**Background**
A company runs robot games for schools and clubs. It owns its robots, carries them from hall to hall and repairs them itself. It needs a small radio-controlled tracked robot with a lifting arm and a face screen. Players drive it, push the arm under an opponent or a prop, and tip it over.

**Goals**
- Lift 0.15 kg at the arm's tip, from edges 15 mm above the floor, with a full stroke inside 1 s.
- Drive at 0.3 m/s or more on short carpet, and push until its tracks slip.
- Get back on its tracks from its back, without hands.
- Show a face at least 1.5 in from corner to corner, visible to standing players.
- Play for 20 minutes and recharge overnight.
- Let a technician with hand tools change a track without opening the body, and a drive motor or battery within 15 minutes.

**Constraints**
- 200 robots a year.
- With the arm down, at most 160 long, 150 wide and 75 mm high; at most 450 g.
- At least 6 mm of ground clearance, for the arena's seams.
- It must stand a ram of 50 N on each side of the arm's tip, a hand leaning on top with 100 N, and a landing of 50 N on any one wheel.
- Indoor use; transport cases reach 55 °C in a parked van.
- 7.4 V supply, as in the rest of the fleet. The halls' adapters give 9 or 12 V through a 5.5 x 2.1 mm plug.
- It must stop when the radio link is lost or a drive jams, and have an off switch.
- Licence-free radio, approved for sale.
- The maker is a small robotics workshop with milling and turning, sheet-metal work, printers and laser cutting. Outside suppliers do moulding, casting, circuit assembly and finishing.

# The design

**What the arena asks of it**

Three loads set the structure: the ram, the hand on top and the landing on one wheel. The arm's load is small but far out. The load point, 3.5 mm behind the tip, comes out 107 mm from the pivot, so 0.15 kg asks 0.15 x 9.81 x 0.107 = 0.157 N m when the tip is level with the pivot. The arm's own weight takes that to about 0.17 N m, an estimate. The arm must also stand the 0.6 N m of its stalled drive.

I budget 285 g for the robot. Adding up the bought parts and the prints as they will be sliced gives nearer 365 g, so I use that figure for the drives.

**Fitting arm, body and tracks into the width**

The arm can straddle the tracks or run between them and the body. Legs 8 mm thick outside the wheel caps, with 1 mm of air, would make the robot 154 mm wide, over the limit. So the legs run inside the tracks, from 32.5 to 40.5 mm off centre, beside a cover 63 mm wide. The chassis widens to 81 mm below them, and the lowered arm lies 0.5 mm above its side decks. Over the wheel caps the robot is 136 mm wide.

I drive the front wheels and put the battery at the rear. At its furthest reach the payload hangs 38 mm ahead of the front axle, a tipping moment of 5.7 kg mm. A 30 g battery 79 mm behind that axle answers 2.4 of it. With the two places swapped, the motors' 20 g at the rear axle would answer only 1.6. The robot's 365 g hold the payload if they centre over 16 mm behind the front axle, which is still to be weighed.

**Wheels that land on their own bearings**

Two N20 gearmotors (6 V, 100:1, 310 rpm) lie end to end across the nose. The obvious way is to put each sprocket on its motor's 3 mm shaft. The 50 N landing would then act about 10.8 mm outside the gearbox: 540 N mm, or about 200 MPa in the round shaft before its flat is counted, and all of it goes into the gearbox. Every hard landing would threaten a motor.

Instead each sprocket sits on a printed axle in two 10 x 15 x 4 bearings. The motor's shaft floats in the axle's head and brings torque only. The outer bearing sees 50 x 18.85 / 5.6 = 168 N, against a static rating of about 400 N. The axle bends with 50 x 13.25 = 663 N mm, 7 MPa in its bored section, or 14 if notches double it, against some 25 across PETG's printed layers.

For drive, robot and payload weigh 5.1 N. With a friction of 0.8 the tracks slip at 4.1 N, which is 2.05 N x 12.15 mm = 0.025 N m a side. The motors are rated at 0.03 N m and hold 0.1 N m at the drivers' 1 A limit. Unloaded speed is 310 / 60 x 76.3 mm = 0.39 m/s.

**A track without a tensioner**

A sprung idler would need a slide and a spring on each side. I let the track tension itself: the free loop is 3.5 mm short on 256, a stretch of 1.4%, and pulls with roughly 5 N a run. For a track that has grown, the idler axle's eight-sided foot is 0.6 mm off centre. Turned over in its socket, it sets the wheel back by 1.2 mm.

The axle's screw ends in a nut, which lies in a trap inside the body. From an open trap the nut would drop into the body when the screw is out and the robot lies on its side. So a plate 1.6 mm thick is glued over each trap. The nut, 2.4 mm thick in a trap of 2.6, keeps 0.2 mm of play. At 5.5 mm across it cannot pass the plate's slot for the screw's tip, 3.4 by 4.6 mm. A push of 20 N on the screw puts less than 0.2 MPa on the 108 mm² of glue.

The idler runs on a 6800 bearing outside and a 6700 inside, either side of the load. Ten sprocket pockets open outward, so track and idler slide on together from the side. A disc then shuts the pockets.

The track is TPU: a 1.1 mm band with 34 hollow tubes, 6 mm across, as tread. Our printers are not set up for TPU, so the 400 loops a year are moulded. That asks for 0.5 degrees of draft from the middle to both edges. The core pins in the tubes meet 3 mm off the middle; the longer ones keep the loop on its core until it is stripped.

**An arm that does not hang on its servo**

Another N20 could lift the arm, but at 0.03 N m rated it needs a further 5.7:1, and a position sensor as well. A steel-geared micro servo has both inside: 0.2 N m rated, 0.6 stalled, 400 degrees a second. At 0.17 N m it should keep about 70% of that speed, so 165 degrees takes roughly 0.6 s.

The servo's spline should not carry a fighting arm. The left eye turns on a 6800 bearing over a journal fixed in the bracket. The right eye sits on a hexagon of the horn disc, whose journal runs in a 6700. A forked crank takes the torque from the servo's horn. The screw through the shaft also presses it on the horn's face, so the two axes must line up well.

In a ram, two bumpers behind the crossbar meet the chassis' nose once the arm has given by 0.3 mm. The push comes in 10 mm lower, so by the levers about the pivot they can see 100 x 34.3 / 24.3 = 141 N over 72 mm², or 2 MPa. Before they meet, the pivots, the servo and the side decks under the legs take the push.

Travel is 165 degrees, about 2 short of the legs touching the chassis. I estimate that the robot rolls back onto its tracks at 138 to 149 degrees, with 0.085 N m. The tail's foot is cut back inside the round of the tracks so that it can roll.

**Material and making**

There are seventeen different rigid shapes, and 200 sets a year do not justify seventeen moulds. I print them in PETG, which keeps more stiffness at 55 °C than PLA. Printing shapes the details. The bearing seats in chassis and bracket get a sloped roof. Screw seats that face down bridge over a slot. Seats and journals stand 0.1 mm clear a side, with eight crush ribs that grip by 0.04, so nothing is reamed or turned.

The chassis prints belly down with 1.6 mm side walls and hollow decks. The cover is 1.3 mm thick, with a rib under the ridge where a hand leans. Its front slopes at 18 degrees, which turns the 1.8 in display up towards standing players.

**Power, wires and hands**

A two-cell 450 mAh pack feeds a 5 A fuse and a rocker switch that cuts every drive. For 20 minutes the mean current may be 1.35 A. The charger gives 0.25 A, so a charge takes about two hours and ends on a 3 h timer. One board holds a bought radio controller, drivers, converters and current monitor. Its firmware, still to be written, has to stop the drives on loss of link, or after 2 s of stall.

Twenty-two wires end in seven keyed plugs, and none crosses a joint. The cover's leads are folded, so it can lie beside the robot while plugged in.

Assembly runs upward: bearings, axles, and the axle nuts with their glued plates, motors and clamps, board, wheels and tracks, then battery. Bracket, servo and arm go in as one unit with four screws, and the cover closes with four from below. A track comes off with three screws on the outside. A motor needs the cover and two clamp screws; it then slides inward out of its axle and lifts out.

**Check against the brief**

- Size: met, 144 x 136 x 65 mm within 160 x 150 x 75. Clearance: met, 7.4 mm against 6.
- Mass: to be weighed. The estimate of 365 g is inside 450, but well over my 285 g budget, which has to be corrected.
- Payload: met on torque, 0.17 against 0.2 N m rated; balance to be weighed. Stroke time: to be tested.
- Lifting edge: met, as the prongs' tops lie at 13 mm, under the 15 asked. They cannot get under a twin's belly at 7.4 mm, so tipping one by its nose or side stays open: the chassis needs edges there 15 mm up, unless the company, still to be asked, rules out such duels.
- Speed: 0.39 m/s unloaded; carpet to be tested. Pushing until the tracks slip: to be tested, as 0.025 against 0.03 N m rated leaves little for the tracks' own drag.
- Righting: to be tested; I expect 16 degrees in hand.
- Face: met in size, 1.8 in against 1.5; how well standing players see it is to be tested. Supply, off switch and charging plug: met, with 7.4 V, a rocker and a 5.5 x 2.1 mm socket.
- Play time and the automatic stops: to be tested. Overnight charging: met by calculation from 12 V, in about two hours. From 9 V it is not yet met, as the diode behind the socket leaves little over the pack's 8.4 V. An adapter 5% low gives 8.55 V and cannot fill it, so the linear charger must give way to one that steps both up and down.
- Landing: the drive axles and their bearings hold by calculation; idler axles, printed wheels and seats to be tested. Ram and hand: to be tested, above all the crossbar in bending and the ram's share on pivots and servo.
- Track change: to be tested. It needs only outside screws, and the glued plates keep the idler axles' nuts in their traps while the screws are out, also with the robot on its side. The test must also show that the screw finds a nut that has slid the 1.2 mm to its other place. Motor and battery times: to be tested. The battery lies under the arm unit, so it costs eight screws.
- Heat: to be tested, since crush ribs may relax at 55 °C. The battery's maker has to confirm storage at that heat.
- Radio: licence-free, at the ESP32-C3's 2.4 GHz. Radio approval: to be tested on the finished robot.

One weakness is unsolved: there is no slip clutch, so a hard knock on the raised arm reaches the servo's gears. Before release, the horn crank needs a clutch that slips above the lifting torque.

design.py (build123d, millimetres) builds the pieces and their assembly, and ends with product, the parts list, where each made piece names the folder of its shop programs. Its other words: bodies: what moves as one, the first standing still; joins: how the copies of a body hold; joints: a tree, each at 0 in the pose drawn; holds_by: the pair that keeps a setting, or hand, or load; flexible: thin and springy; couples: gears, screws, belts and cables; rolls: how it runs on the floor; cables: drawn only; order: each copy with the way it comes from, and how far; show: about six seconds of the product at work; along: threaded on before the wire is fixed; yearly: how many are made in a year; spec: the ratings, loads, sizes and flows of such a product; drives: what moves each axis; tools: tool points with their payload. Part 1 of 2:

FILE: design.py
"""With face screen: a printed tracked robot with a lifting arm.

x runs across the robot to its left, y to the rear, z up. All five axes lie along x.
"""
import math

from build123d import *


# Fasteners and fits
insert_d, insert_len = 4, 4  # brass heat-set insert M3x4
boss_d, m3_clear, head_hole_d = 8, 3.4, 6
small_boss_d, pilot_d, pilot_depth, small_clear = 6, 1.7, 7, 2.4  # for 2.2 x 8 thread-forming screws
tapping_l = 8
slip, lead_in = 0.2, 0.4  # slip: the gap on each side of a printed fit
bearing_bore, inner_shoulder_d = 10, 12.4
bearing_od, bearing_w, inner_ring_d, outer_shoulder_d = 19, 5, 12.9, 16.6  # ball bearing 6800
thin_od, thin_w, thin_ring_d, thin_shoulder_d = 15, 4, 11.3, 13.6  # ball bearing 6700
# Seats and journals are used as printed: they stand clear by rib_gap a side, and crush ribs grip by crush a side
rib_gap, crush, rib_r, rib_count = 0.1, 0.04, 1, 8
roof_slope, ledge = 36, 0.3  # the flattest overhang, and the widest step, that print without support
end_float = 0.2  # along the axis, so that no screw loads the balls
nut_flats, nut_h = 5.5, 2.4  # ISO 4032 M3

# Track
track_x, track_w = 54.75, 18.5
band_t, hinge_w, hinge_depth = 1.1, 1.4, 0.45
tube_d, tube_bore, tube_rise, tube_foot, tube_count = 6, 4.6, 4.3, 2.4, 34  # tube_rise: from the band's inner face to a tube's axis
track_draft, pin_meet = 0.5, 3  # the mould's core pins meet this far outside the middle
tooth_base, tooth_tip, tooth_h = (5.6, 2.4), (1, 1.2), 2.8  # across and along the track
first_tube = 1  # along the band, from where its upper run meets the sprocket
sprocket_r, idler_r, pocket_count = 11.6, 17, 10
# The sprocket sets the pitch, 7.63 along the band's middle, and the wheelbase stretches the loop to 34 such pitches.
track_pitch = 2 * math.pi * (sprocket_r + band_t / 2) / pocket_count
both_runs = tube_count * track_pitch - math.pi * (sprocket_r + idler_r + band_t)
wheelbase = round((both_runs + math.sqrt(both_runs**2 - 16 * (idler_r - sprocket_r) ** 2)) / 4, 1)
stretch = 0.55  # both rims stand this far into the free loop, which is so 3.5 short and pulls with about 5 N a run
front_band_r, rear_band_r = sprocket_r - stretch, idler_r - stretch
front_y, front_z = -wheelbase / 2, tube_d / 2 + tube_rise + front_band_r
rear_y, rear_z = wheelbase / 2, tube_d / 2 + tube_rise + rear_band_r
lean = math.degrees(math.atan2(idler_r - sprocket_r, wheelbase))
axle_span = math.hypot(idler_r - sprocket_r, wheelbase)
front_pitch_r, rear_pitch_r = front_band_r + band_t / 2, rear_band_r + band_t / 2  # the band keeps its length along its middle
front_wrap, rear_wrap = front_pitch_r * math.radians(180 - 2 * lean), rear_pitch_r * math.radians(180 + 2 * lean)
free_pitch = (front_wrap + rear_wrap + 2 * wheelbase) / tube_count

# Sprocket, and its axle in two bearings
sprocket_x, split_x, disc_x = 44.1, 58.5, 64.5
pocket_mouth, pocket_root, pocket_depth = (4, 4.4), (0.8, 2.4), 3.6  # reach past the track's middle, and width
disc_screw_r, peg_r, peg_d, peg_len = 4.6, 4.8, 3, 2
sprocket_turn = 90 + lean + math.degrees((first_tube + 2.5 * free_pitch) / front_pitch_r) - 3 * 360 / pocket_count
drive_bearings_x, drive_boss_d, drive_entry_d = (33.9, 39.5), 19.4, 16
drive_boss_x = drive_bearings_x[1] + thin_w
drive_head_d, drive_head_t, drive_end_x, drive_flat = 11.6, 1, 52.1, 4
drive_head_x = drive_bearings_x[0] - drive_head_t
set_screw_x, set_screw_l, set_insert_r, dimple = 48.2, 8, 11, 1.2

# Idler, and its axle on a foot that takes up the track
idler_x, idler_w, bearing_sink = 44.7, 20.2, 2.6
groove_w, groove_root, groove_depth = 7.6, 1.4, 3.6
outer_bearing_x = idler_x + idler_w - bearing_sink - bearing_w
cap_x, axle_end_x, axle_head_d, cap_floor = outer_bearing_x + bearing_w + end_float, 68.1, 13.5, 1.6
axle_root_x, axle_wall, foot_size, foot_corner = 34.5, 2, (15.2, 14), 3.6
take_up = 1.2  # the foot is off centre by half of this: turned over, it sets the idler back, for a track that has grown
nut_plate_size, nut_plate_t = (16, 9), 1.6  # along and up the chassis' wall

# Chassis
belly_z, seam_z, floor_t, wall_t = 7.4, 33.1, 1.2, 1.6
side_x, nose_y, tail_y = 40.5, -59.5, 64
bow_r, hump_y, hump_r, crest_r, side_edge_r = 13.5, 44, 17.3, 6, 3
keel_z, keel_r = 6.3, 4  # below the belly, so that the rounded edges meet it at an angle that prints
lip_t, lip_h = 1, 1.6
floor_z, chassis_layer = belly_z + floor_t, 0.3
web_t, deck_t, window_w, window_h, windows_y = 0.9, 1.4, 18, 18, (-20.5, 0, 20.5)  # the webs under the side decks
cover_screws = [(-9, -51.6), (9, -51.6), (-23, 55.5), (23, 55.5)]
column_d, screw_seat_z, tail_rise = 8.4, 28.9, 10.2

# Cover
cover_x, cover_t, cover_rib_h = 31.5, 1.3, 5
nose_r, tail_corner_r, cover_edge_r = 10, 3.5, 3
brow_y, flare_h, flare_land = -57.8, 2.6, 0.6  # the nose stands back, and its foot flares out to the chassis
ridge_y, ridge_z, ridge_r, tail_r = 33, 67, 20, 7
front_slope, rear_slope = 18, 42
well_y, well_w, well_l, well_depth = 55.5, 42, 12.5, 4
switch_x, jack_x = 9, -9
switch_body, jack_d = (13.2, 8.4), 8  # rocker switch KCD11; charging socket with an M8 x 1 neck
nut_w, nut_t = 11, 2

# Screen and collar
screen_y, screen_w, screen_l, screen_r, screen_t, rim_w = -1, 45, 38.5, 11.3, 2.3, 1.1
collar_w, collar_top_w, collar_h, collar_foot, collar_sink = 5, 3, 2.4, 0.4, 1
screen_ledge, screen_depth, seat_depth = 1.7, 3.4, 3
retainer_t, retainer_bend = 1.6, 0.4
screen_screws = [(u, v) for u in (-15, 15) for v in (-11, 11)]
screen_lead_v, screen_lead_n = -8, -6.8

# Arm
pivot_y, pivot_z, eye_r = 27, 45.6, 12
arm_in_x, arm_out_x, arm_slope, arm_edge_r = 32.5, 40.5, 13, 1.5
bar_front_y, bar_back_y, bar_bottom_z = -66.7, -60.7, 18.3
knee_r, throat_r, heel_r, root_r, fork_r, arch_r = 18, 14, 6, 4, 10.5, 5.5
prong_y, prong_in_x, prong_z, prong_t, prong_r = -78, 25.3, 13, 3.4, 3.5
pivot_disc_d, pivot_disc_x, pivot_bearing_x, pivot_root_x = 14, 40.3, 33.5, 25.1
pivot_journal_l = pivot_bearing_x + bearing_w - pivot_root_x
arm_lift = 165  # about 2 degrees further, the legs lie on the humps' ramps
bumper_x, bumper_size, bumper_gap = 18, (6, 6), 0.3  # behind the crossbar

# Arm servo, its horn, and the shaft and bearing of the right eye
servo_x, servo_l, servo_w, servo_h, servo_nose = 8.5, 23, 12, 26, 6
ear_drop, ear_t, ear_span, ear_pitch = 5, 1.5, 32, 28
spline_d, spline_teeth, spline_from, spline_to = 5.9, 25, 2, 6
horn_x, horn_h, horn_t, horn_hub_d, horn_tip_d, horn_reach = servo_x + 2.5, 6.5, 2.6, 8.6, 5, 12
horn_disc_t, eye_hex, crank_hex = 2, 11, 8.4  # the hexagons across their flats
horn_bearing_x, crank_wall, crank_reach = 24.5, 2.4, 13
horn_face_x = horn_x + horn_h
servo_mid_y = pivot_y + servo_nose - servo_l / 2
servo_screws = [servo_mid_y - ear_pitch / 2, servo_mid_y + ear_pitch / 2]
servo_post_x = servo_x - ear_drop

# Gearmotors N20 and their clamps
motor_x, motor_w, motor_h, motor_l, gearbox_l = 32, 12, 10, 24, 9
motor_boss_d, shaft_d, shaft_flat, shaft_l, flat_from, tab_pitch = 4, 3, 2.5, 10, 2, 8
clamp_x, clamp_span, clamp_t = 19, 19, 2.4
motor_pad_d, motor_pad_t, motor_pad_squeeze = 8, 2, 0.4
clamp_z = front_z + motor_h / 2 + motor_pad_t - motor_pad_squeeze
cradle_x, hatch_x = 25.4, cover_x - wall_t  # bearing and axle come down between these

# Battery, arm bracket and board
battery_y, battery_size, bay_gap, bay_t = 38, (45, 25, 15), 0.4, 1.2
pad_size, pad_r, pad_t, pad_squeeze = (40, 20), 2, 2, 0.6
bracket_z, bracket_t, bracket_x = floor_z + battery_size[2] + pad_t - pad_squeeze, 2.4, 27
bracket_front_y, bracket_rear_y, post_t, pivot_post_d, horn_post_d, rib_h = 17, 50.4, 7, 15, 20, 6
bracket_screws = [(-12, 55), (12, 55)]  # from above
post_screws = [(-23, 20.9), (23, 20.9)]  # from below, into the feet of the two posts
bracket_pegs = [(-10, 21.4), (13, 21.4)]
board_y, board_z, board_size, board_t, board_r = -5.5, 15.4, (54, 44), 1.6, 2
board_holes = [(u, v) for u in (-23.5, 23.5) for v in (-18.5, 18.5)]
# JST plugs: pins, pitch, the socket's length, width and height, height with the plug
battery_plug = (3, 3.96, 11.9, 7, 9.4, 16.5)
panel_plug = (2, 3.96, 7.9, 7, 9.4, 16.5)  # it passes through the switch's cut-out
inlet_plug = (2, 1.5, 4.5, 3.5, 4.5, 5.6)  # it passes through the charging socket's hole and nut
servo_plug = (3, 2.5, 9.9, 5.8, 7, 9.8)
motor_plug = (2, 2, 5.9, 4.5, 6, 8)
screen_plug = (8, 2, 17.9, 4.5, 6, 8)
battery_at, panel_at, inlet_at, servo_at, screen_at = (14.1, 16), (21, 6), (23.4, 12.9), (-1, 3), (0, -18.5)
pin_row, power_pin_d = 0.5, 1.7  # the pins' row lies behind the socket's middle; holes for JST VH
motor_at = {1: (15.5, -18.5), -1: (-15.5, -18.5)}

UP = (Align.CENTER, Align.CENTER, Align.MIN)
DOWN = (Align.CENTER, Align.CENTER, Align.MAX)
SIDES = (1, -1)


def sin(degrees):
    return math.sin(math.radians(degrees))


def cos(degrees):
    return math.cos(math.radians(degrees))


def roof_z(y):
    """The height of the cover's two slopes."""
    slope = front_slope if y < ridge_y else rear_slope
    return ridge_z - abs(y - ridge_y) * sin(slope) / cos(slope)


def axial(side, x, y, z, turn=0):
    """A plane whose normal points out of the left (1) or right (-1) side; its x is turned up from the rear."""
    return Plane((side * x, y, z), x_dir=(0, cos(turn), sin(turn)), z_dir=(side, 0, 0))


screen_plane = Plane((0, screen_y, roof_z(screen_y)), x_dir=(1, 0, 0), z_dir=(0, -sin(front_slope), cos(front_slope)))
well_plane = Plane((0, well_y, roof_z(well_y)), x_dir=(1, 0, 0), z_dir=(0, sin(rear_slope), cos(rear_slope)))


def nearest(shapes, *point):
    return shapes.sort_by_distance(point)[0]


def plan(half_w, front, rear, front_r, rear_r):
    """An outline in plan, with its own corner radius at each end."""
    with BuildSketch() as outline:
        with Locations((0, (front + rear) / 2)):
            Rectangle(2 * half_w, rear - front)
        fillet(outline.vertices().group_by(Axis.Y)[0], front_r)
        fillet(outline.vertices().group_by(Axis.Y)[-1], rear_r)
    return outline.sketch


def cover_plan(inset, z, front=nose_y):
    return Pos(0, 0, z) * plan(cover_x - inset, front + inset, tail_y - inset, nose_r - inset, max(tail_corner_r - inset, 1))


def screen_outline(grow, z):
    with BuildSketch(Plane.XY.offset(z)) as outline:
        RectangleRounded(screen_w + 2 * grow, screen_l + 2 * grow, screen_r + grow)
    return outline.sketch


def turned(*profile):
    """A body of revolution about z, from (diameter, z) corners."""
    with BuildPart() as body:
        with BuildSketch(Plane.XZ):
            Polygon(*[(d / 2, z) for d, z in profile], align=None)
        revolve(axis=Axis.Z)
    return body.part


def bore(d, depth):
    """The room of a hole that goes down from z = 0, with its lead-in."""
    return turned((0, 0), (0, -depth), (d, -depth), (d, -lead_in), (d + 2 * lead_in, 0))


def crush_rib(length):
    """It stands on z = 0, and its top is a lead-in."""
    return turned((0, 0), (2 * rib_r, 0), (2 * rib_r, length - 0.8), (2 * rib_r - 0.6, length), (0, length))


def bearing_seat(d, width, depth, lying=False):
    """The room of a bearing at the bottom of a bore that goes down from z = 0. A lying one has a roof, toward x, that prints."""
    r = d / 2 + rib_gap
    with BuildPart() as room:
        add(bore(2 * r, depth))
        with Locations((0, 0, -depth)), PolarLocations(d / 2 - crush + rib_r, rib_count, start_angle=0 if lying else 180 / rib_count):
            add(crush_rib(min(width, depth - lead_in)), mode=Mode.SUBTRACT)
        if lying:
            eave, ridge = (r * cos(roof_slope), r * sin(roof_slope)), r + 2 * slip
            half = eave[1] - (ridge - eave[0]) * cos(roof_slope) / sin(roof_slope)
            with BuildSketch():
                Polygon((eave[0], -eave[1]), (ridge, -half), (ridge, half), eave, align=None)
            extrude(amount=-depth)
    return room.part


def journal(length, *ribs):
    """For a bearing's 10 mm bore, up from z = 0, with a lead-in on top. ribs: from and to, for each ring of crush ribs."""
    d = bearing_bore - 2 * rib_gap
    with BuildPart() as shaft:
        add(turned((0, 0), (d, 0), (d, length - lead_in), (d - 2 * lead_in, length), (0, length)))
        for low, high in ribs:
            with Locations((0, 0, low)), PolarLocations(bearing_bore / 2 + crush - rib_r, rib_count, start_angle=180 / rib_count):
                add(crush_rib(high - low))
    return shaft.part


def hexagon(across_flats, z):
    with BuildSketch(Plane.XY.offset(z)) as outline:
        RegularPolygon(across_flats / 2, 6, major_radius=False)
    return outline.sketch


def hex_spigot(across_flats, length):
    """Up from z = 0, with a lead-in on top."""
    with BuildPart() as spigot:
        extrude(hexagon(across_flats, 0), length)
        chamfer(spigot.faces().sort_by(Axis.Z)[-1].edges(), lead_in)
    return spigot.part


def axle_foot(grow, z):
    """The outline of the rear axle's foot about the axle; x points to the rear."""
    with BuildSketch(Plane.XY.offset(z)) as outline:
        with Locations((take_up / 2, 0)):
            Rectangle(foot_size[0] + 2 * grow, foot_size[1] + 2 * grow)
        chamfer(outline.vertices(), foot_corner + grow * (2 - math.sqrt(2)))
    return outline.sketch


def insert_hole(depth):
    """The room of a heat-set insert that goes down from z = 0, and of the screw's tip."""
    return turned((0, 0), (0, -depth), (m3_clear, -depth), (m3_clear, -insert_len), (insert_d, -insert_len), (insert_d, -0.3), (insert_d + 0.6, 0))


def head_room(depth):
    """The room of a cap screw's head, up from its seat at z = 0; a slot and then a square, one layer each, let the printer bridge the seat."""
    with BuildPart() as room:
        Cylinder(head_hole_d / 2, depth, align=UP)
        with BuildSketch():
            Circle(head_hole_d / 2)
            Rectangle(head_hole_d + 1, m3_clear + 0.1, mode=Mode.INTERSECT)
        extrude(amount=-chassis_layer)
        Box(m3_clear + 0.1, m3_clear + 0.1, 2 * chassis_layer, align=DOWN)
    return room.part


def tail_ramp(inset):
    return Plane((0, tail_y, belly_z + tail_rise), z_dir=(0, -1, 1)).offset(inset)


def pyramid(base, tip, low, high):
    with BuildPart() as body:
        for size, z in ((base, low), (tip, high)):
            with BuildSketch(Plane.XY.offset(z)):
                Rectangle(*size)
        loft()
    return body.part


def horn_outline(grow):
    """The servo horn seen along its axis; its lever points along x."""
    hub, tip = horn_hub_d / 2 + grow, horn_tip_d / 2 + grow
    s = (hub - tip) / horn_reach
    c = math.sqrt(1 - s * s)
    with BuildSketch() as outline:
        with BuildLine():
            round_hub = ThreePointArc((hub * s, hub * c), (-hub, 0), (hub * s, -hub * c))
            round_tip = ThreePointArc((horn_reach + tip * s, -tip * c), (horn_reach + tip, 0), (horn_reach + tip * s, tip * c))
            Line(round_hub @ 1, round_tip @ 0)
            Line(round_tip @ 1, round_hub @ 0)
        make_face()
    return outline.sketch


# ---------------------------------------------------------------- body


def make_chassis():
    # The hump's front is a ramp, parallel to the top of the raised leg
    hollow_r, ramp_slope = pivot_z - seam_z, 180 + arm_slope - arm_lift
    ramp_foot = Vector(pivot_y + hollow_r * sin(ramp_slope), pivot_z - hollow_r * cos(ramp_slope))
    ramp, to_hump = Vector(cos(ramp_slope), sin(ramp_slope)), Vector(hump_y, rear_z) - ramp_foot
    crest = tuple(ramp_foot + ramp * (to_hump.dot(ramp) + math.sqrt(hump_r**2 - to_hump.cross(ramp).length ** 2)))[:2]
    lip_inset = cover_t + slip
    tub_x, room_x = cover_x - wall_t, side_x - wall_t
    motor_end_x, motor_bed = motor_x - motor_l, front_z - motor_h / 2
    bay = (battery_size[0] + 2 * bay_gap, battery_size[1] + 2 * bay_gap)
    # The room inside narrows under the lip at an angle that prints
    with BuildPart() as room:
        loft([cover_plan(wall_t + 2, floor_z, nose_y + 1), cover_plan(wall_t, floor_z + 2.4), cover_plan(wall_t, seam_z - 4.6),
              cover_plan(lip_inset + lip_t, seam_z - 1.2, brow_y), cover_plan(lip_inset + lip_t, seam_z + lip_h, brow_y)], ruled=True)
        split(bisect_by=tail_ramp(wall_t))
    with BuildPart() as chassis:
        # Side decks: a round bow, and a hump over the rear axle that is hollowed for the arm's eye
        with BuildSketch(Plane.YZ) as side:
            with BuildLine():
                Polyline((pivot_y, seam_z), (nose_y, seam_z), (nose_y, keel_z), (hump_y, keel_z))
                ThreePointArc((hump_y, keel_z), (hump_y + hump_r, rear_z), crest)
                Line(crest, ramp_foot)
                RadiusArc(ramp_foot, (pivot_y, seam_z), hollow_r)
            make_face()
            for corner, r in ((crest, crest_r), ((nose_y, seam_z), bow_r), ((nose_y, keel_z), keel_r)):
                fillet(nearest(side.vertices(), *corner), r)
        extrude(amount=side_x, both=True)
        fillet([e for e in chassis.edges() if abs(e.center().X) > side_x - 0.1], side_edge_r)
        split(bisect_by=Plane.XY.offset(belly_z))
        with Locations((0, 0, seam_z)):
            Box(2 * (cover_x + slip), 3 * tail_y, hump_r, align=UP, mode=Mode.SUBTRACT)
        # The middle carries on the cover's outline; a lip locates the cover
        loft([Pos(0, 0, belly_z) * plan(cover_x - 2, nose_y + 3, tail_y - 2, nose_r, tail_corner_r), cover_plan(0, belly_z + 3)], ruled=True)
        extrude(cover_plan(0, belly_z + 3), seam_z - belly_z - 3)
        extrude(cover_plan(lip_inset, seam_z, brow_y), lip_h)
        chamfer(chassis.faces().filter_by(Plane.XY).sort_by_distance((0, 0, seam_z + lip_h))[0].edges(), lead_in - 0.1)
        add(room.part, mode=Mode.SUBTRACT)
        # The left half is finished, and then mirrored. Its side deck is hollow, and bridges to a web with pointed windows
        split(bisect_by=Plane.YZ)
        for x, corner in ((tub_x + web_t, 0), (room_x - 1, 0), (room_x, 1)):
            with BuildSketch(Plane.YZ.offset(x)):
                add(side.sketch_local)
                offset(amount=-deck_t - corner)
                with Locations((0, floor_z + corner)):
                    Rectangle(3 * tail_y, seam_z - deck_t - floor_z - 2 * corner, align=(Align.CENTER, Align.MIN), mode=Mode.INTERSECT)
        loft(ruled=True, mode=Mode.SUBTRACT)
        with BuildSketch(Plane.YZ):
            with Locations(*[(y, floor_z + 2.6) for y in windows_y]):
                half = window_w / 2
                Polygon((-half, 0), (half, 0), (half, window_h - half), (0, window_h - 1), (-half, window_h - half), align=None)
        extrude(amount=tub_x + web_t, mode=Mode.SUBTRACT)
        # The boss of the sprocket's two bearings stands on a keel
        with BuildSketch(axial(1, tub_x, front_y, front_z, 90)):
            r, drop = drive_boss_d / 2, front_z - belly_z
            Circle(r)
            Polygon((-r * cos(45), r * sin(45)), (-drop, r / cos(45) - drop), (-drop, drop - r / cos(45)), (-r * cos(45), -r * sin(45)), align=None)
        extrude(amount=drive_boss_x - tub_x)
        with Locations(axial(1, drive_boss_x, front_y, front_z, 90)):
            add(bearing_seat(thin_od, thin_w, thin_w, lying=True), mode=Mode.SUBTRACT)
            Hole(thin_shoulder_d / 2, drive_boss_x - tub_x)
        with Locations(axial(-1, -drive_bearings_x[0], front_y, front_z, 90)):
            add(bearing_seat(thin_od, thin_w, thin_w, lying=True), mode=Mode.SUBTRACT)
            Cylinder(drive_entry_d / 2, drive_bearings_x[0] - cradle_x, align=UP, mode=Mode.SUBTRACT)
        with Locations(((cradle_x + hatch_x) / 2, front_y, front_z)):
            Box(hatch_x - cradle_x, drive_entry_d, seam_z, align=UP, mode=Mode.SUBTRACT)
        # Motor cradle, with the bosses of its clamp; a groove lets the axle's head slide through
        with Locations(((motor_end_x + cradle_x) / 2, front_y, floor_z)):
            Box(cradle_x - motor_end_x, motor_w + 2 * rib_gap, motor_bed - floor_z, align=UP)
        with BuildSketch(axial(1, clamp_x - small_boss_d / 2 - 1, front_y, floor_z, 90)):
            half, top = motor_w / 2 + rib_gap, front_z + 1.5 - floor_z
            Polygon((0, half), (top - lead_in, half), (top, half + lead_in), (top, half + wall_t), (0, half + wall_t), align=None)
            mirror(about=Plane.XZ)
        extrude(amount=cradle_x - clamp_x + small_boss_d / 2 + 1)
        with Locations(*[(x, front_y + k * (motor_w / 2 - crush + rib_r), floor_z) for x in (clamp_x - 2, cradle_x - 1.6) for k in SIDES]):
            add(crush_rib(top - lead_in))
        with Locations(axial(1, cradle_x, front_y, front_z)):
            Cylinder(drive_head_d / 2 + rib_gap, cradle_x - motor_end_x - 2.4, align=DOWN, mode=Mode.SUBTRACT)
        with Locations(*[(clamp_x, front_y + k * clamp_span / 2, clamp_z) for k in SIDES]):
            Cylinder(small_boss_d / 2, clamp_z - floor_z, align=DOWN)
            Hole(pilot_d / 2, pilot_depth)
        # The socket of the rear axle's foot, and behind its floor a trap in which the nut finds either place
        socket = axial(1, 0, rear_y, rear_z)
        extrude(socket * axle_foot(axle_wall, tub_x), side_x - 1 - tub_x)
        loft([socket * axle_foot(grow, x) for grow, x in ((0, axle_root_x), (0, side_x - lead_in), (lead_in, side_x))], ruled=True, mode=Mode.SUBTRACT)
        with BuildSketch(socket.offset(axle_root_x)):
            SlotCenterPoint((take_up / 2, 0), (take_up, 0), m3_clear)
        extrude(amount=-axle_wall, mode=Mode.SUBTRACT)
        with BuildSketch(socket.offset(axle_root_x - axle_wall)):
            with Locations((0, 0), (take_up, 0)):
                RegularPolygon(nut_flats / 2 + rib_gap, 6, major_radius=False)
        extrude(amount=bracket_x - axle_root_x + axle_wall, mode=Mode.SUBTRACT)
        mirror(about=Plane.YZ)
        # Battery bay, and the bosses and pegs of the arm bracket
        with BuildSketch(Plane.XY.offset(floor_z)):
            with Locations((0, battery_y)):
                RectangleRounded(bay[0] + 2 * bay_t, bay[1] + 2 * bay_t, bay_t)
                Rectangle(*bay, mode=Mode.SUBTRACT)
        extrude(amount=battery_size[2] / 3)
        with Locations(*[(x, y, bracket_z) for x, y in bracket_screws]):
            Cylinder(boss_d / 2, bracket_z - floor_z, align=DOWN)
            add(insert_hole(6), mode=Mode.SUBTRACT)
        with Locations(*[(x, y, bracket_z) for x, y in post_screws]):
            Cylinder(column_d / 2, bracket_z - floor_z, align=DOWN)
        with Locations(*[Plane((x, y, bracket_z - bracket_t), z_dir=(0, 0, -1)) for x, y in post_screws]):
            add(head_room(bracket_z - bracket_t - belly_z), mode=Mode.SUBTRACT)
            Hole(m3_clear / 2, bracket_t)
        with Locations(*[(x, y, bracket_z) for x, y in bracket_pegs]):
            Cylinder(peg_d / 2 + 0.8, bracket_z - floor_z, align=DOWN)
            add(peg())
        # Board bosses
        with Locations(*[(u, board_y + v, board_z) for u, v in board_holes]):
            Cylinder(small_boss_d / 2 - 0.3, board_z - floor_z, align=DOWN)
            Hole(pilot_d / 2, pilot_depth)
        # Columns for the cover's screws, which come from below
        with BuildSketch(Plane.XY.offset(floor_z)):
            for x, y in cover_screws:
                wall_y = nose_y + wall_t if y < 0 else tail_y - wall_t
                with Locations((x, (y + wall_y) / 2)):
                    Rectangle(wall_t, abs(y - wall_y) + 1)
        extrude(amount=seam_z - floor_z)
        with Locations(*[(x, y, seam_z) for x, y in cover_screws]):
            Cylinder(column_d / 2, seam_z - floor_z, align=DOWN)
            Box(boss_d + 2, boss_d + 2, lip_h, align=UP, mode=Mode.SUBTRACT)
        with Locations(*[Plane((x, y, screw_seat_z), z_dir=(0, 0, -1)) for x, y in cover_screws]):
            add(head_room(screw_seat_z - belly_z), mode=Mode.SUBTRACT)
            Hole(m3_clear / 2, seam_z - screw_seat_z)
        # The tail's foot stays inside the tracks' round, so that the robot rolls back onto them when the arm rights it
        split(bisect_by=tail_ramp(0))
    return chassis.part


def peg():
    return turned((0, 0), (peg_d, 0), (peg_d, peg_len - lead_in), (peg_d - 2 * lead_in, peg_len), (0, peg_len))


def cover_hull(inset):
    """The cover's outside, or with an inset the room in it."""
    front, rear, rim_z = brow_y + inset, tail_y - inset, seam_z - inset
    fall_front, fall_rear = inset / cos(front_slope), inset / cos(rear_slope)
    peak_y = ridge_y - (fall_rear - fall_front) / (sin(front_slope) / cos(front_slope) + sin(rear_slope) / cos(rear_slope))
    with BuildPart() as hull:
        with BuildSketch(Plane.YZ) as side:
            Polygon((front, rim_z), (rear, rim_z), (rear, roof_z(rear) - fall_rear), (peak_y, roof_z(peak_y) - fall_front),
                    (front, roof_z(front) - fall_front), align=None)
            fillet(nearest(side.vertices(), peak_y, ridge_z), ridge_r - inset)
            fillet(nearest(side.vertices(), rear, roof_z(rear) - fall_rear), tail_r - inset)
        extrude(amount=cover_x - inset, both=True)
        fillet(hull.edges().filter_by(Axis.Z).group_by(Axis.Y)[0], nose_r - inset)
        fillet(nearest(hull.edges(), cover_x, 0, roof_z(0)), cover_edge_r - inset)
    return hull.part


def make_cover():
    with BuildPart() as flare:
        extrude(cover_plan(0, seam_z), flare_land)
        loft([cover_plan(0, seam_z + flare_land), cover_plan(0.05, seam_z + flare_h / 2, brow_y - 0.65), cover_plan(0.1, seam_z + flare_h, brow_y)])
        extrude(cover_plan(cover_t / 2, seam_z, brow_y), flare_h, mode=Mode.SUBTRACT)
        split(bisect_by=Plane.XZ.offset(-brow_y - nose_r))
    with BuildPart() as cover:
        add(cover_hull(0))
        add(cover_hull(cover_t), mode=Mode.SUBTRACT)
        # Pad, seat and window for the screen
        with BuildSketch(screen_plane.offset(-collar_sink)):
            Rectangle(2 * cover_x - cover_t, screen_l + 2 * (collar_w + cover_t))
        extrude(amount=collar_sink - seat_depth)
        extrude(screen_plane * screen_outline(collar_w + slip, 0), -collar_sink, mode=Mode.SUBTRACT)
        extrude(screen_plane * screen_outline(-screen_ledge, 0), -seat_depth, mode=Mode.SUBTRACT)
        # A well in the rear slope keeps the switch and the charging socket below the skin, its inside
        with BuildSketch(well_plane.offset(-cover_t / 2)):
            RectangleRounded(well_w + 2 * cover_t, well_l + 2 * cover_t, 2 * cover_t)
        extrude(amount=-well_depth - cover_t / 2)
        # Bosses for the screws from below
        for x, y in cover_screws:
            with Locations((x, y, seam_z)):
                Cylinder(boss_d / 2, roof_z(y) + boss_d / 2 - seam_z, align=UP)
                if y < 0:
                    Box(boss_d, boss_d, roof_z(y) - seam_z, align=(Align.CENTER, Align.MAX, Align.MIN))
            with Locations(Plane((x, y, seam_z), z_dir=(0, 0, -1))):
                add(insert_hole(5.2), mode=Mode.SUBTRACT)
        # A rib ties the front bosses together, and one under the well's lowest edge the rear ones
        with Locations((0, cover_screws[0][1], seam_z)):
            Box(2 * cover_screws[1][0] - boss_d + cover_t, 2 * cover_t, roof_z(cover_screws[0][1]) - seam_z, align=UP)
        sill = well_plane.from_local_coords((0, well_l / 2 + cover_t, -well_depth - cover_t))
        with Locations((0, sill.Y, seam_z)):
            Box(2 * cover_screws[-1][0] - boss_d + cover_t, web_t, sill.Z + cover_t - seam_z, align=UP)
        # Another stiffens the ridge, where a hand leans
        with Locations((0, pivot_y, roof_z(pivot_y) - cover_t - cover_rib_h)):
            Box(2 * cover_x, cover_t, 2 * cover_rib_h, align=UP)
        add(cover_hull(0), mode=Mode.INTERSECT)
        add(flare.part)
        with BuildSketch(well_plane):
            RectangleRounded(well_w, well_l, cover_t)
        extrude(amount=-well_depth, mode=Mode.SUBTRACT)
        with BuildSketch(well_plane.offset(-well_depth)):
            with Locations((switch_x, 0)):
                Rectangle(switch_body[0] + 2 * slip, switch_body[1] + 2 * slip)
            with Locations((jack_x, 0)):
                Circle(jack_d / 2 + slip)
        extrude(amount=-cover_t, mode=Mode.SUBTRACT)
        # Slots behind the arm's eyes drop over their two journals, so that the cover lifts off with the arm in place
        for s in SIDES:
            with BuildSketch(axial(s, cover_x, pivot_y, seam_z, 90)):
                SlotCenterToCenter(2 * (pivot_z - seam_z), bearing_bore + 1.2)
            extrude(amount=-cover_t, mode=Mode.SUBTRACT)
    return cover.part


def make_screen_collar():
    with BuildPart() as collar:
        extrude(screen_outline(collar_w, -collar_sink), collar_sink + collar_foot)
        extrude(screen_outline(collar_top_w, collar_foot), collar_h - collar_foot)
        fillet(collar.faces().sort_by(Axis.Z)[-1].edges(), 0.8)
        fillet(nearest(collar.edges(), screen_w / 2 + collar_top_w, 0, collar_foot), 1.1)
        extrude(screen_outline(slip, 0), collar_h, mode=Mode.SUBTRACT)
        extrude(screen_outline(-screen_ledge, 0), -collar_sink, mode=Mode.SUBTRACT)
        chamfer(collar.faces().sort_by(Axis.Z)[-1].inner_wires()[0].edges(), lead_in)
    return collar.part


def make_screen_retainer():
    """Screwed tight to the screen; its two pads bend it against the cover, which draws screen and collar into their seats"""
    with BuildPart() as retainer:
        extrude(screen_outline(2, 0), retainer_t)
        with BuildSketch():
            RectangleRounded(22, 26, 3)
            with Locations(*screen_screws):
                Circle(small_clear / 2)
        extrude(amount=retainer_t, mode=Mode.SUBTRACT)
        with Locations((0, 0, retainer_t)), GridLocations(1, screen_l + 1, 1, 2):
            Box(4, 2, screen_depth - seat_depth + retainer_bend, align=UP)
    return retainer.part


def make_motor_clamp():
    """Screwed down on its bosses, it squeezes a rubber pad by 20% onto the motor's flat; its tab stands behind the motor's end"""
    end_x, reach = motor_x - motor_l - clamp_x, clamp_z - front_z - 2.8
    with BuildPart() as clamp:
        with BuildSketch():
            SlotCenterToCenter(clamp_span, small_boss_d + 0.4, rotation=90)
            Circle(motor_pad_d / 2 + 0.5)
            Rectangle(wall_t - end_x, small_boss_d, align=(Align.MAX, Align.CENTER))
            with GridLocations(1, clamp_span, 1, 2):
                Circle(small_clear / 2, mode=Mode.SUBTRACT)
        extrude(amount=clamp_t)
        with BuildSketch(Plane.XZ):
            Polygon((end_x, 0), (end_x - wall_t, 0), (end_x - wall_t, -reach), (end_x - lead_in, -reach), (end_x, lead_in - reach), align=None)
        extrude(amount=small_boss_d / 2, both=True)
    return clamp.part


def make_arm_bracket():
    """Shuts the battery bay, and carries the servo and both of the arm's pivots; they lift out as one"""
    rise = pivot_z - bracket_z
    cradle_l, cradle_mid = ear_pitch + 7, -servo_post_x - post_t / 2
    face_x = cover_x - cover_t - 0.3
    back_x, horn_back_x = pivot_root_x - 6, horn_bearing_x + 0.2
    driver_d, driver_y = 4.6, servo_screws[1]
    with BuildPart() as bracket:
        with BuildSketch():
            add(plan(bracket_x, bracket_front_y, bracket_rear_y, 2, 8))
            add(plan(bracket_screws[-1][0] + boss_d / 2, battery_y, bracket_screws[-1][1] + boss_d / 2, 2, boss_d / 2))
            with Locations((7, battery_y + 2)):
                RectangleRounded(18, 14, 3, mode=Mode.SUBTRACT)
        extrude(amount=bracket_t)
        # Servo cradle, with a pointed window under the servo
        with Locations((cradle_mid, servo_mid_y, 0)):
            Box(post_t, cradle_l, rise + 4, align=UP)
        with BuildSketch(Plane.YZ.offset(cradle_mid)):
            with Locations((servo_mid_y, rise)):
                half, top, bed = servo_l / 2 + slip, 4, -servo_w / 2 - slip
                Polygon((-half, bed), (half, bed), (half, top - lead_in), (half + lead_in, top), (-half - lead_in, top), (-half, top - lead_in), align=None)
            with Locations((servo_mid_y, bracket_t + 1)):
                Polygon((-8, 0), (8, 0), (0, 8), align=None)
        extrude(amount=post_t, both=True, mode=Mode.SUBTRACT)
        with Locations(*[axial(1, -servo_post_x, y, rise) for y in servo_screws]):
            Hole(pilot_d / 2, post_t)
        # Two posts, which lean out over the chassis' lip: the left one holds the pivot disc, the right one a bearing
        with BuildSketch(Plane.YZ.offset(back_x)):
            with Locations((pivot_y, rise)):
                Circle(pivot_post_d / 2)
                Rectangle(pivot_post_d, rise, align=(Align.CENTER, Align.MAX))
            Polygon((pivot_y, rise + pivot_post_d / 2), (pivot_y, 0), (pivot_y + pivot_post_d / 2, 0), (driver_y + 4, rise - 6), (driver_y + 4, rise + 2.4),
                    (driver_y + 1, rise + 5), align=None)
        extrude(amount=face_x - back_x)
        with BuildSketch(Plane.YZ.offset(-face_x)):
            with Locations((pivot_y, rise)):
                Circle(horn_post_d / 2)
                Rectangle(horn_post_d, rise, align=(Align.CENTER, Align.MAX))
        extrude(amount=face_x - horn_back_x)
        with BuildSketch(Plane.XZ.offset(-pivot_y)):
            lip_z = seam_z + lip_h - bracket_z - 1
            Polygon((bracket_x, 0), (face_x, 0), (face_x, lip_z + face_x - bracket_x), (bracket_x, lip_z), align=None)
            mirror(about=Plane.YZ)
        extrude(amount=horn_post_d, both=True, mode=Mode.SUBTRACT)
        # A rib ties the left post to the cradle, and gussets lead the loads to the rear screws
        with Locations(((back_x + cradle_mid) / 2, servo_mid_y + 10, bracket_t)):
            Box(back_x - cradle_mid, wall_t, rib_h, align=UP)
        for x, heel_y, high in ((cradle_mid, servo_mid_y + cradle_l / 2, rib_h / 3), (-(bracket_x + horn_back_x) / 2, pivot_y + horn_post_d / 2, rib_h)):
            with BuildSketch(Plane.YZ.offset(x)):
                Polygon((heel_y, bracket_t), (heel_y + 7, bracket_t), (heel_y, bracket_t + high), align=None)
            extrude(amount=(bracket_x - horn_back_x) / 2, both=True)
        with Locations(axial(1, face_x, pivot_y, rise)):
            add(bore(bearing_bore, face_x - pivot_root_x), mode=Mode.SUBTRACT)
        with Locations(axial(1, pivot_root_x, pivot_y, rise)):
            add(insert_hole(pivot_root_x - back_x), mode=Mode.SUBTRACT)
        with Locations(axial(1, face_x, driver_y, rise)):
            Hole(driver_d / 2, face_x - back_x)  # the driver's way to the servo's rear screw
        with Locations(axial(1, -horn_back_x, pivot_y, rise, 90)):
            add(bearing_seat(thin_od, thin_w, horn_bearing_x + thin_w - horn_back_x, lying=True), mode=Mode.SUBTRACT)
            Hole(thin_shoulder_d / 2, face_x - horn_back_x)
        with Locations(*post_screws):
            Cylinder(boss_d / 2 - 0.2, insert_len + 1.6, align=UP)
        with Locations(*[Plane((x, y, 0), z_dir=(0, 0, -1)) for x, y in post_screws]):
            add(insert_hole(insert_len + 0.8), mode=Mode.SUBTRACT)
        with Locations(*[(x, y, bracket_t) for x, y in bracket_screws]):
            Hole(m3_clear / 2, bracket_t)
        with Locations(*bracket_pegs):
            Cylinder(peg_d / 2 + slip, bracket_t, align=UP, mode=Mode.SUBTRACT)
    return bracket.part


def make_battery_pad():
    """Foam, squeezed by 30% between battery and bracket"""
    with BuildPart() as pad:
        with BuildSketch():
            RectangleRounded(*pad_size, pad_r)
        extrude(amount=pad_t)
    return pad.part


def make_board():
    with BuildPart() as board:
        with BuildSketch():
            RectangleRounded(*board_size, board_r)
            with Locations(*board_holes):
                Circle(small_clear / 2, mode=Mode.SUBTRACT)
            for (u, v), (pins, pitch, *_) in ((battery_at, battery_plug), (panel_at, panel_plug)):
                with Locations((u, v + pin_row)), GridLocations(pitch, 1, pins, 1):
                    Circle(power_pin_d / 2, mode=Mode.SUBTRACT)
        extrude(amount=board_t)
    return board.part


# ---------------------------------------------------------------- arm


def make_arm():
    """Both legs, the crossbar and the two prongs are one print."""
    under_z, sole_z, shin_y = pivot_z - eye_r, prong_z - prong_t, bar_back_y - 0.4
    crown = (pivot_y - eye_r * sin(arm_slope), pivot_z + eye_r * cos(arm_slope))
    knee = (bar_front_y, crown[1] - (crown[0] - bar_front_y) * sin(arm_slope) / cos(arm_slope))
    with BuildPart() as arm:
        with BuildSketch(Plane.YZ) as side:
            with BuildLine():
                Polyline(crown, knee, (bar_front_y, prong_z), (prong_y, prong_z), (prong_y, sole_z), (shin_y, sole_z), (shin_y, under_z), (pivot_y, under_z))
                ThreePointArc((pivot_y, under_z), (pivot_y + eye_r, pivot_z), crown)
            make_face()
            for corner, r in ((knee, knee_r), ((shin_y, under_z), throat_r), ((bar_front_y, prong_z), root_r), ((shin_y, sole_z), heel_r)):
                fillet(nearest(side.vertices(), *corner), r)
        extrude(amount=arm_out_x, both=True)
        extrude(plan(arm_in_x, bar_back_y, tail_y, fork_r, 1), ridge_z, mode=Mode.SUBTRACT)
        with BuildSketch(Plane.XZ):
            RectangleRounded(2 * prong_in_x, 2 * bar_bottom_z, arch_r)
        extrude(amount=-prong_y, mode=Mode.SUBTRACT)
        fillet(arm.edges().filter_by(Axis.Z).group_by(Axis.Y)[0], prong_r)
        fillet(nearest(arm.edges(), arm_out_x, 0, under_z), arm_edge_r)
        fillet(nearest(arm.edges(), arm_in_x, 0, under_z), arm_edge_r)
        # Two bumpers hand a ram on the prongs to the chassis' nose
        with Locations(*[(s * bumper_x, bar_back_y, bar_bottom_z + bumper_size[1] / 2) for s in SIDES]):
            Box(bumper_size[0], 2 * (nose_y - bumper_gap - bar_back_y), bumper_size[1])
        # Left eye: the bearing's seat and shoulder
        with Locations(axial(1, arm_out_x, pivot_y, pivot_z, 90)):
            add(bearing_seat(bearing_od, bearing_w, arm_out_x - pivot_bearing_x), mode=Mode.SUBTRACT)
            Hole(outer_shoulder_d / 2, arm_out_x - arm_in_x)
        # Right eye: the same recess outside, and a hexagon for the horn disc's shaft
        with Locations(axial(-1, arm_out_x, pivot_y, pivot_z)):
            add(bore(bearing_od + 2 * rib_gap, arm_out_x - pivot_disc_x + horn_disc_t), mode=Mode.SUBTRACT)
        extrude(axial(-1, 0, pivot_y, pivot_z) * hexagon(eye_hex - crush, arm_in_x), arm_out_x - arm_in_x, mode=Mode.SUBTRACT)
    return arm.part


def make_pivot_disc():
    """The arm's left pivot: its journal passes through the bearing and the cover, and bottoms in the bracket. z = 0 is its face."""
    neck = pivot_disc_x - pivot_bearing_x - bearing_w
    with BuildPart() as disc:
        add(turned((0, 0), (pivot_disc_d - 0.6, 0), (pivot_disc_d, 0.3), (pivot_disc_d, neck - 0.2), (inner_shoulder_d, neck - 0.2), (inner_shoulder_d, neck), (0, neck)))
        with Locations((0, 0, neck)):
            add(journal(pivot_journal_l, (0, pivot_journal_l - lead_in)))
        Hole(m3_clear / 2)
    return disc.part


def make_horn_disc():
    """The arm's right pivot, which looks like the left: a hexagon in the eye, a journal in the bracket's bearing, a hexagon in the crank"""
    journal_z, crank_z = pivot_disc_x - arm_in_x, pivot_disc_x - horn_bearing_x
    with BuildPart() as disc:
        Cylinder(pivot_disc_d / 2, horn_disc_t, align=UP)
        chamfer(disc.edges().sort_by(Axis.Z)[0], 0.3)
        with Locations((0, 0, horn_disc_t)):
            add(hex_spigot(eye_hex, journal_z - horn_disc_t))
        with Locations((0, 0, journal_z)):
            add(journal(crank_z - journal_z - rib_gap, (0, crank_z - journal_z - 0.5)))
            add(hex_spigot(crank_hex, arm_in_x - horn_face_x))
        Hole(m3_clear / 2)
    return disc.part


def make_horn_crank():
    """A fork over the servo's horn that turns the horn disc's shaft; its tapered end bears on the bearing's inner ring"""
    length = horn_t + horn_bearing_x - horn_face_x
    with BuildPart() as crank:
        extrude(horn_outline(crank_wall), length)
        add(turned((0, 0), (2 * crank_reach, 0), (2 * crank_reach, length - crank_reach + inner_shoulder_d / 2), (inner_shoulder_d, length), (0, length)), mode=Mode.INTERSECT)
        extrude(horn_outline(0), horn_t, mode=Mode.SUBTRACT)
        extrude(hexagon(crank_hex - crush, 0), length, mode=Mode.SUBTRACT)
    return crank.part


# ---------------------------------------------------------------- running gear


def band_station(s):
    """The band's inner face at s along its middle, from the sprocket's top, forward and round; z points out of the loop."""
    s %= tube_count * free_pitch
    if s < front_wrap + wheelbase:
        y, r, angle, run = 0, front_band_r, 90 + lean + math.degrees(min(s, front_wrap) / front_pitch_r), max(s - front_wrap, 0)
    else:
        s -= front_wrap + wheelbase
        y, r, angle, run = axle_span, rear_band_r, 270 - lean + math.degrees(min(s, rear_wrap) / rear_pitch_r), max(s - rear_wrap, 0)
    return Plane((0, y + r * cos(angle) - run * sin(angle), r * sin(angle) + run * cos(angle)), x_dir=(1, 0, 0), z_dir=(0, cos(angle), sin(angle)))


def band_outline(grow):
    front, rear = front_band_r + grow, rear_band_r + grow
    with BuildSketch() as outline:
        with BuildLine():
            nose = ThreePointArc((-front * sin(lean), front * cos(lean)), (-front, 0), (-front * sin(lean), -front * cos(lean)))
            tail = ThreePointArc((axle_span - rear * sin(lean), -rear * cos(lean)), (axle_span + rear, 0), (axle_span - rear * sin(lean), rear * cos(lean)))
            Line(nose @ 1, tail @ 0)
            Line(tail @ 1, nose @ 0)
        make_face()
    return outline.sketch


def tube_axes():
    return [band_station(first_tube + k * free_pitch).offset(tube_rise) for k in range(tube_count)]


def core_pins(side):
    """The tubes' bores from one edge of the track; the pins on the inner side are the longer, so that the moulding stays on them."""
    length = track_w / 2 - side * pin_meet
    taper = sin(track_draft) / cos(track_draft)
    tip_r = tube_bore / 2 - (track_w / 2 + pin_meet) * taper
    with BuildPart() as pins:
        with Locations(*[Plane(axis.origin + (pin_meet, 0, 0), z_dir=(side, 0, 0)) for axis in tube_axes()]):
            Cone(tip_r, tip_r + length * taper, length, align=UP)
    return pins.part


def make_track():
    tubes = tube_axes()
    teeth = [band_station(first_tube + (k + 0.5) * free_pitch) for k in range(tube_count)]
    groove_r = hinge_w**2 / (8 * hinge_depth) + hinge_depth / 2

    def under(drop):
        return [Location(tuple(p.offset(-drop).origin)[1:], math.degrees(math.atan2(p.z_dir.Z, p.z_dir.Y))) for p in tubes]

    def section(x):
        less = abs(x) * sin(track_draft) / cos(track_draft)
        with BuildSketch(Plane.YZ.offset(x)) as outer:
            add(band_outline(band_t - less))
            with Locations(*under(0)):
                Circle(tube_d / 2 - less)
                Rectangle(tube_rise - band_t / 2, tube_foot - 2 * less, align=(Align.MAX, Align.CENTER))
        # A shallow groove under each tube lets the band bend
        with BuildSketch(Plane.YZ.offset(x)) as inner:
            add(band_outline(less))
            with Locations(*under(tube_rise - hinge_depth + groove_r)):
                Circle(groove_r + less)
        return outer.sketch, inner.sketch

    outer, inner = zip(*[section(x) for x in (-track_w / 2, 0, track_w / 2)])
    with BuildPart() as track:
        loft(outer, ruled=True)
        loft(inner, ruled=True, mode=Mode.SUBTRACT)
        for side in SIDES:
            add(core_pins(side), mode=Mode.SUBTRACT)
        with Locations(*teeth):
            add(pyramid(tooth_tip, tooth_base, -tooth_h, 0.1))
    return track.part


def make_sprocket():
    """Its pockets are open outward, so that the track's teeth slide in; z = 0 is its outer face."""
    rim, back, middle = 2 * sprocket_r, sprocket_x - split_x, track_x - split_x
    hub, socket_floor = drive_boss_x + end_float - split_x, drive_end_x - split_x
    with BuildPart() as pocket:
        for (ramp, width), r in ((pocket_root, sprocket_r - pocket_depth), (pocket_mouth, sprocket_r + 0.6)):
            with BuildSketch(Plane.YZ.offset(r)):
                Rectangle(width, ramp - middle, align=(Align.CENTER, Align.MAX))
        loft()
    with BuildPart() as socket:
        with Locations(Plane.XY.offset(hub).reverse()):
            add(bore(bearing_bore, socket_floor - hub))
        with Locations((0, drive_flat, hub + 1.4)):
            Box(bearing_bore, 2, split_x, align=(Align.CENTER, Align.MIN, Align.MIN), mode=Mode.SUBTRACT)
    with BuildPart() as sprocket:
        add(turned((0, 0), (0, hub), (inner_shoulder_d, hub), (inner_shoulder_d, back), (rim - 1, back), (rim, back + 0.5), (rim, -lead_in), (rim - 2 * lead_in, 0)))
        with PolarLocations(0, pocket_count):
            add(pocket.part, mode=Mode.SUBTRACT)
        add(socket.part, mode=Mode.SUBTRACT)
        # The set screw's insert lies just under the rim, between two pockets, with room for the melt below it
        with Locations(Plane((0, set_insert_r, set_screw_x - split_x), z_dir=(0, 1, 0))):
            Cylinder(insert_d / 2 + 0.5, sprocket_r, align=UP, mode=Mode.SUBTRACT)
            Hole(insert_d / 2, insert_len + 1)
            Hole(m3_clear / 2, set_insert_r)
        with GridLocations(2 * disc_screw_r, 1, 2, 1):
            add(insert_hole(5.2), mode=Mode.SUBTRACT)
        with GridLocations(1, 2 * peg_r, 1, 2):
            add(bore(peg_d + 2 * slip, peg_len + 0.4), mode=Mode.SUBTRACT)
    return sprocket.part

def make_sprocket_axle():
    """It runs in two bearings, so that the gearmotor's 3 mm D-shaft, which floats in its head, brings torque only"""
    length, flat_z = drive_end_x - drive_head_x, drive_boss_x + 1.2 - drive_head_x
    with BuildPart() as axle:
        Cylinder(drive_head_d / 2, drive_head_t, align=UP)
        with Locations((0, 0, drive_head_t)):
            add(journal(length - drive_head_t, (0, length - drive_head_t - lead_in)))
        # The flat drives the sprocket, and the set screw's tip in its dimple keeps it on
        with Locations((0, drive_flat, flat_z)):
            Box(bearing_bore, 2, length, align=(Align.CENTER, Align.MIN, Align.MIN), mode=Mode.SUBTRACT)
        with Locations(Plane((0, drive_flat, set_screw_x - drive_head_x), z_dir=(0, 1, 0))):
            Hole(1.55, dimple)
        with BuildSketch():
            Circle((shaft_d + slip) / 2)
            with Locations((0, shaft_flat - (shaft_d - slip) / 2)):
                Rectangle(shaft_d, 1, align=(Align.CENTER, Align.MIN), mode=Mode.SUBTRACT)
        extrude(amount=motor_x + shaft_l + lead_in - drive_head_x, mode=Mode.SUBTRACT)
        with Locations(Plane.XY.reverse()):
            add(bore(shaft_d + 2 * slip, motor_x + flat_from + slip - drive_head_x), mode=Mode.SUBTRACT)
    return axle.part


def make_sprocket_disc():
    """It shuts the sprocket's pockets, and two pegs locate it."""
    face = disc_x - split_x
    with BuildPart() as disc:
        Cylinder(sprocket_r, face, align=UP)
        chamfer(disc.edges().sort_by(Axis.Z)[-1], 0.5)
        with GridLocations(2 * disc_screw_r, 1, 2, 1):
            Hole(m3_clear / 2)
        with Locations(*[Plane((0, k * peg_r, 0), z_dir=(0, 0, -1)) for k in SIDES]):
            add(peg())
    return disc.part


def make_idler():
    """The rear wheel: a groove guides the track's teeth, and a shoulder lies between its two bearings."""
    rim, root, middle = 2 * idler_r, 2 * (idler_r - groove_depth), track_x - idler_x
    stop = thin_od + 2 * (rib_gap - ledge)
    with BuildPart() as idler:
        add(turned((stop, 0), (rim - 1.6, 0), (rim, 0.8), (rim, middle - groove_w / 2), (root, middle - groove_root / 2),
                   (root, middle + groove_root / 2), (rim, middle + groove_w / 2), (rim, idler_w - 0.8), (rim - 1.6, idler_w),
                   (outer_shoulder_d, idler_w), (outer_shoulder_d, thin_w + 3), (thin_shoulder_d, thin_w + 1), (stop, thin_w + ledge)))
        with Locations((0, 0, idler_w)):
            add(bearing_seat(bearing_od, bearing_w, bearing_w + bearing_sink), mode=Mode.SUBTRACT)
        with Locations(Plane.XY.reverse()):
            add(bearing_seat(thin_od, thin_w, thin_w), mode=Mode.SUBTRACT)
    return idler.part


def make_idler_axle():
    """Its foot is a tight fit in the chassis and carries the wheel's load by its form; the screw only presses cap, axle and wall together"""
    foot, shoulder, length = side_x - axle_root_x, idler_x - axle_root_x, cap_x - idler_x
    with BuildPart() as axle:
        loft([axle_foot(grow, z) for grow, z in ((-lead_in, 0), (crush / 2, lead_in), (crush / 2, foot - lead_in))], ruled=True)
        add(turned((0, foot - lead_in), (foot_size[1] - 0.2, foot - lead_in), (foot_size[1] - 0.2, shoulder - 1.5), (inner_shoulder_d, shoulder), (0, shoulder)))
        with Locations((0, 0, shoulder)):
            add(journal(length, (0, length - lead_in)))
        Hole(m3_clear / 2)
    return axle.part


def make_nut_plate():
    """Glued over the trap of the rear axle's nut, it keeps the nut in while the screw is out; its slot clears the screw's tip"""
    with BuildPart() as plate:
        with BuildSketch():
            with Locations((take_up / 2, 0)):
                RectangleRounded(*nut_plate_size, 1)
                SlotCenterToCenter(take_up, m3_clear, mode=Mode.SUBTRACT)
        extrude(amount=-nut_plate_t)
    return plate.part


def make_idler_cap():
    """It stands out of the wheel, on the axle's end, and keeps the outer bearing on."""
    face = axle_end_x - cap_x
    with BuildPart() as cap:
        add(turned((3.2, 0), (inner_shoulder_d, 0), (axle_head_d, 0.6), (axle_head_d, face - 0.3), (axle_head_d - 0.6, face), (head_hole_d, face),
                   (head_hole_d, cap_floor), (3.2, cap_floor)))
    return cap.part


# ---------------------------------------------------------------- bought units


def make_gearmotor():
    with BuildPart() as motor:
        Box(motor_w, motor_h, gearbox_l, align=DOWN)
        with BuildSketch(Plane.XY.offset(-gearbox_l)):
            Circle(motor_w / 2)
            Rectangle(motor_w, motor_h, mode=Mode.INTERSECT)
        extrude(amount=gearbox_l - motor_l)
        Cylinder(motor_boss_d / 2, 0.7, align=UP)
        with Locations((0, 0, -motor_l)):
            Cylinder(2.4, 1, align=DOWN)
            with GridLocations(tab_pitch, 1, 2, 1):
                Box(0.4, 1.5, 1.6, align=DOWN)
        Cylinder(shaft_d / 2 + 0.02, 12, mode=Mode.SUBTRACT)
    return motor.part


def make_gearmotor_shaft():
    with BuildPart() as shaft:
        add(turned((0, -6), (shaft_d, -6), (shaft_d, shaft_l - 0.3), (shaft_d - 0.6, shaft_l), (0, shaft_l)))
        with Locations((0, shaft_flat - shaft_d / 2, flat_from)):
            Box(shaft_d, 1, shaft_l, align=(Align.CENTER, Align.MIN, Align.MIN), mode=Mode.SUBTRACT)
    return shaft.part


def make_servo():
    middle = servo_l / 2 - servo_nose
    with BuildPart() as servo:
        with BuildSketch():
            with Locations((middle, 0)):
                RectangleRounded(servo_l, servo_w, 1)
        extrude(amount=-servo_h)
        with BuildSketch(Plane.XY.offset(-ear_drop)):
            with Locations((middle, 0)):
                RectangleRounded(ear_span, servo_w - 1, 1)
                with GridLocations(ear_pitch, 1, 2, 1):
                    Circle(small_clear / 2, mode=Mode.SUBTRACT)
        extrude(amount=-ear_t)
        Cylinder(servo_nose - 0.5, spline_from, align=UP)
        Cylinder(spline_d / 2 + 0.02, 8, mode=Mode.SUBTRACT)
    return servo.part


def spline_outline(grow):
    with BuildSketch() as outline:
        step = 180 / spline_teeth
        radii = [spline_d / 2 + grow - 0.3 * (k % 2) for k in range(2 * spline_teeth)]
        Polygon(*[(r * cos(k * step), r * sin(k * step)) for k, r in enumerate(radii)], align=None)
    return outline.sketch


def make_servo_output():
    with BuildPart() as output:
        with Locations((0, 0, spline_from)):
            Cylinder(spline_d / 2, 6, align=DOWN)
        extrude(Pos(0, 0, spline_from) * spline_outline(0), spline_to - spline_from)
        with Locations((0, 0, spline_to)):
            Hole(1.5, 6)
    return output.part


def make_servo_horn():
    with BuildPart() as horn:
        Cylinder(horn_hub_d / 2, horn_h - horn_t, align=UP)
        extrude(Pos(0, 0, horn_h - horn_t) * horn_outline(0), horn_t)
        extrude(spline_outline(0.02), servo_x + spline_to - horn_x, mode=Mode.SUBTRACT)
        Hole(1.6)
    return horn.part


def make_screen_rim():
    with BuildPart() as rim:
        extrude(screen_outline(0, 0), screen_t)
        fillet(rim.faces().sort_by(Axis.Z)[-1].edges(), 0.3)
        extrude(screen_outline(-rim_w, screen_t / 2), screen_t, mode=Mode.SUBTRACT)
    return rim.part


def make_screen_glass():
    with BuildPart() as glass:
        extrude(screen_outline(-rim_w, screen_t / 2), screen_t / 2)
    return glass.part


def make_screen_board():
    """The display's own board, with four M2 standoffs and the lead's header"""
    with BuildPart() as back:
        extrude(screen_outline(-screen_ledge - 0.3, 0), -board_t)
        with Locations(*screen_screws):
            Cylinder(1.9, screen_depth, align=DOWN)
        with Locations(*[(u, v, -screen_depth) for u, v in screen_screws]):
            Cylinder(1, 3, align=UP, mode=Mode.SUBTRACT)
        with Locations((0, screen_lead_v, -board_t)):
            Box(screen_plug[2], 6, -screen_lead_n, align=(Align.CENTER, Align.MIN, Align.MAX))
    return back.part


def make_battery():
    with BuildPart() as battery:
        Box(*battery_size, align=UP)
        fillet(battery.edges(), 1.5)
    return battery.part


def make_switch():
    w, l = switch_body
    with BuildPart() as switch:
        Box(15, 10.5, 1.4, align=UP)
        Box(w, l, 8, align=DOWN)
        with BuildSketch(Plane.XZ):
            Polygon((-w / 2 - 0.6, -cover_t), (-w / 2, -cover_t - 3), (w / 2, -cover_t - 3), (w / 2 + 0.6, -cover_t), align=None)
        extrude(amount=2, both=True)
        with Locations((0, 0, -8)):
            with GridLocations(5, 1, 2, 1):
                Box(0.6, 3, 4.5, align=DOWN)
        with Locations((0, 0, -4)):
            Box(11, 6.6, 6, align=UP, mode=Mode.SUBTRACT)
        Cylinder(0.8, l - 0.6, rotation=(90, 0, 0), mode=Mode.SUBTRACT)
    return switch.part


def make_switch_rocker():
    with BuildPart() as rocker:
        with BuildSketch(Plane.XZ):
            Polygon((-4.8, -0.8), (0, -2), (4.8, -0.8), (4.4, 2.8), (0, 2.2), (-4.4, 2.8), align=None)
        extrude(amount=3.2, both=True)
        Cylinder(0.75, switch_body[1] - 0.8, rotation=(90, 0, 0))
    return rocker.part


def make_charging_socket():
    with BuildPart() as jack:
        add(turned((0, -13), (6.5, -13), (6.5, -8), (jack_d, -8), (jack_d, 0), (10, 0), (10, 2), (5.7, 2), (5.7, -7), (2, -7), (2, 0), (0, 0.5)))
    return jack.part


def make_socket(pins, pitch, length, width, height, mated):
    """A JST board socket; the slot in its wall keys the plug. Pins and latch are left out"""
    with BuildPart() as socket:
        Box(length, width, height, align=UP)
        with Locations((0, 0, 1.5)):
            Box(length - 1.2, width - 1.2, height, align=UP, mode=Mode.SUBTRACT)
            Box(pitch, width, height, align=(Align.CENTER, Align.MAX, Align.MIN), mode=Mode.SUBTRACT)
    return socket.part


def make_plug(pins, pitch, length, width, height, mated):
    with BuildPart() as plug:
        with Locations((0, 0, 1.5)):
            Box(length - 1.18, width - 1.18, mated - 1.5, align=UP)
            Box(pitch - 0.2, width / 2, mated - 1.5, align=(Align.CENTER, Align.MAX, Align.MIN))
        with Locations((0, 0, mated)):
            Box(length, width, 1, align=DOWN)
    return plug.part


# ---------------------------------------------------------------- standard parts


def make_bearing_inner(ring_d, width):
    with BuildPart() as ring:
        add(turned((bearing_bore, 0), (ring_d, 0), (ring_d, width), (bearing_bore, width)))
    return ring.part


def make_bearing_outer(ring_d, land, outside, width):
    """With the balls and seals."""
    seal = ring_d + 0.1
    with BuildPart() as ring:
        add(turned((land, 0), (outside, 0), (outside, width), (land, width), (land, width - 0.3), (seal, width - 0.3), (seal, 0.3), (land, 0.3)))
    return ring.part


def make_motor_pad():
    """A self-adhesive rubber foot."""
    with BuildPart() as pad:
        add(turned((0, 0), (motor_pad_d, 0), (motor_pad_d - 1.3, -motor_pad_t), (0, -motor_pad_t)))
    return pad.part


def make_nut():
    with BuildPart() as nut:
        extrude(hexagon(nut_flats, 0), nut_h)
        add(turned((3, 0), (nut_flats, 0), (6.7, 0.35), (6.7, nut_h - 0.35), (nut_flats, nut_h), (3, nut_h)), mode=Mode.INTERSECT)
    return nut.part


def make_insert():
    with BuildPart() as insert:
        Cylinder(insert_d / 2, insert_len, align=DOWN)
        Hole(1.5)
    return insert.part


def shank(d, length):
    return [(d, 0), (d, 0.12 * d - length), (0.76 * d, -length), (0, -length)]


def hex_socket(across_flats, top, depth):
    with BuildPart() as room:
        with BuildSketch(Plane.XY.offset(top)):
            RegularPolygon(across_flats / 2, 6, major_radius=False)
        extrude(amount=-depth)
    return room.part
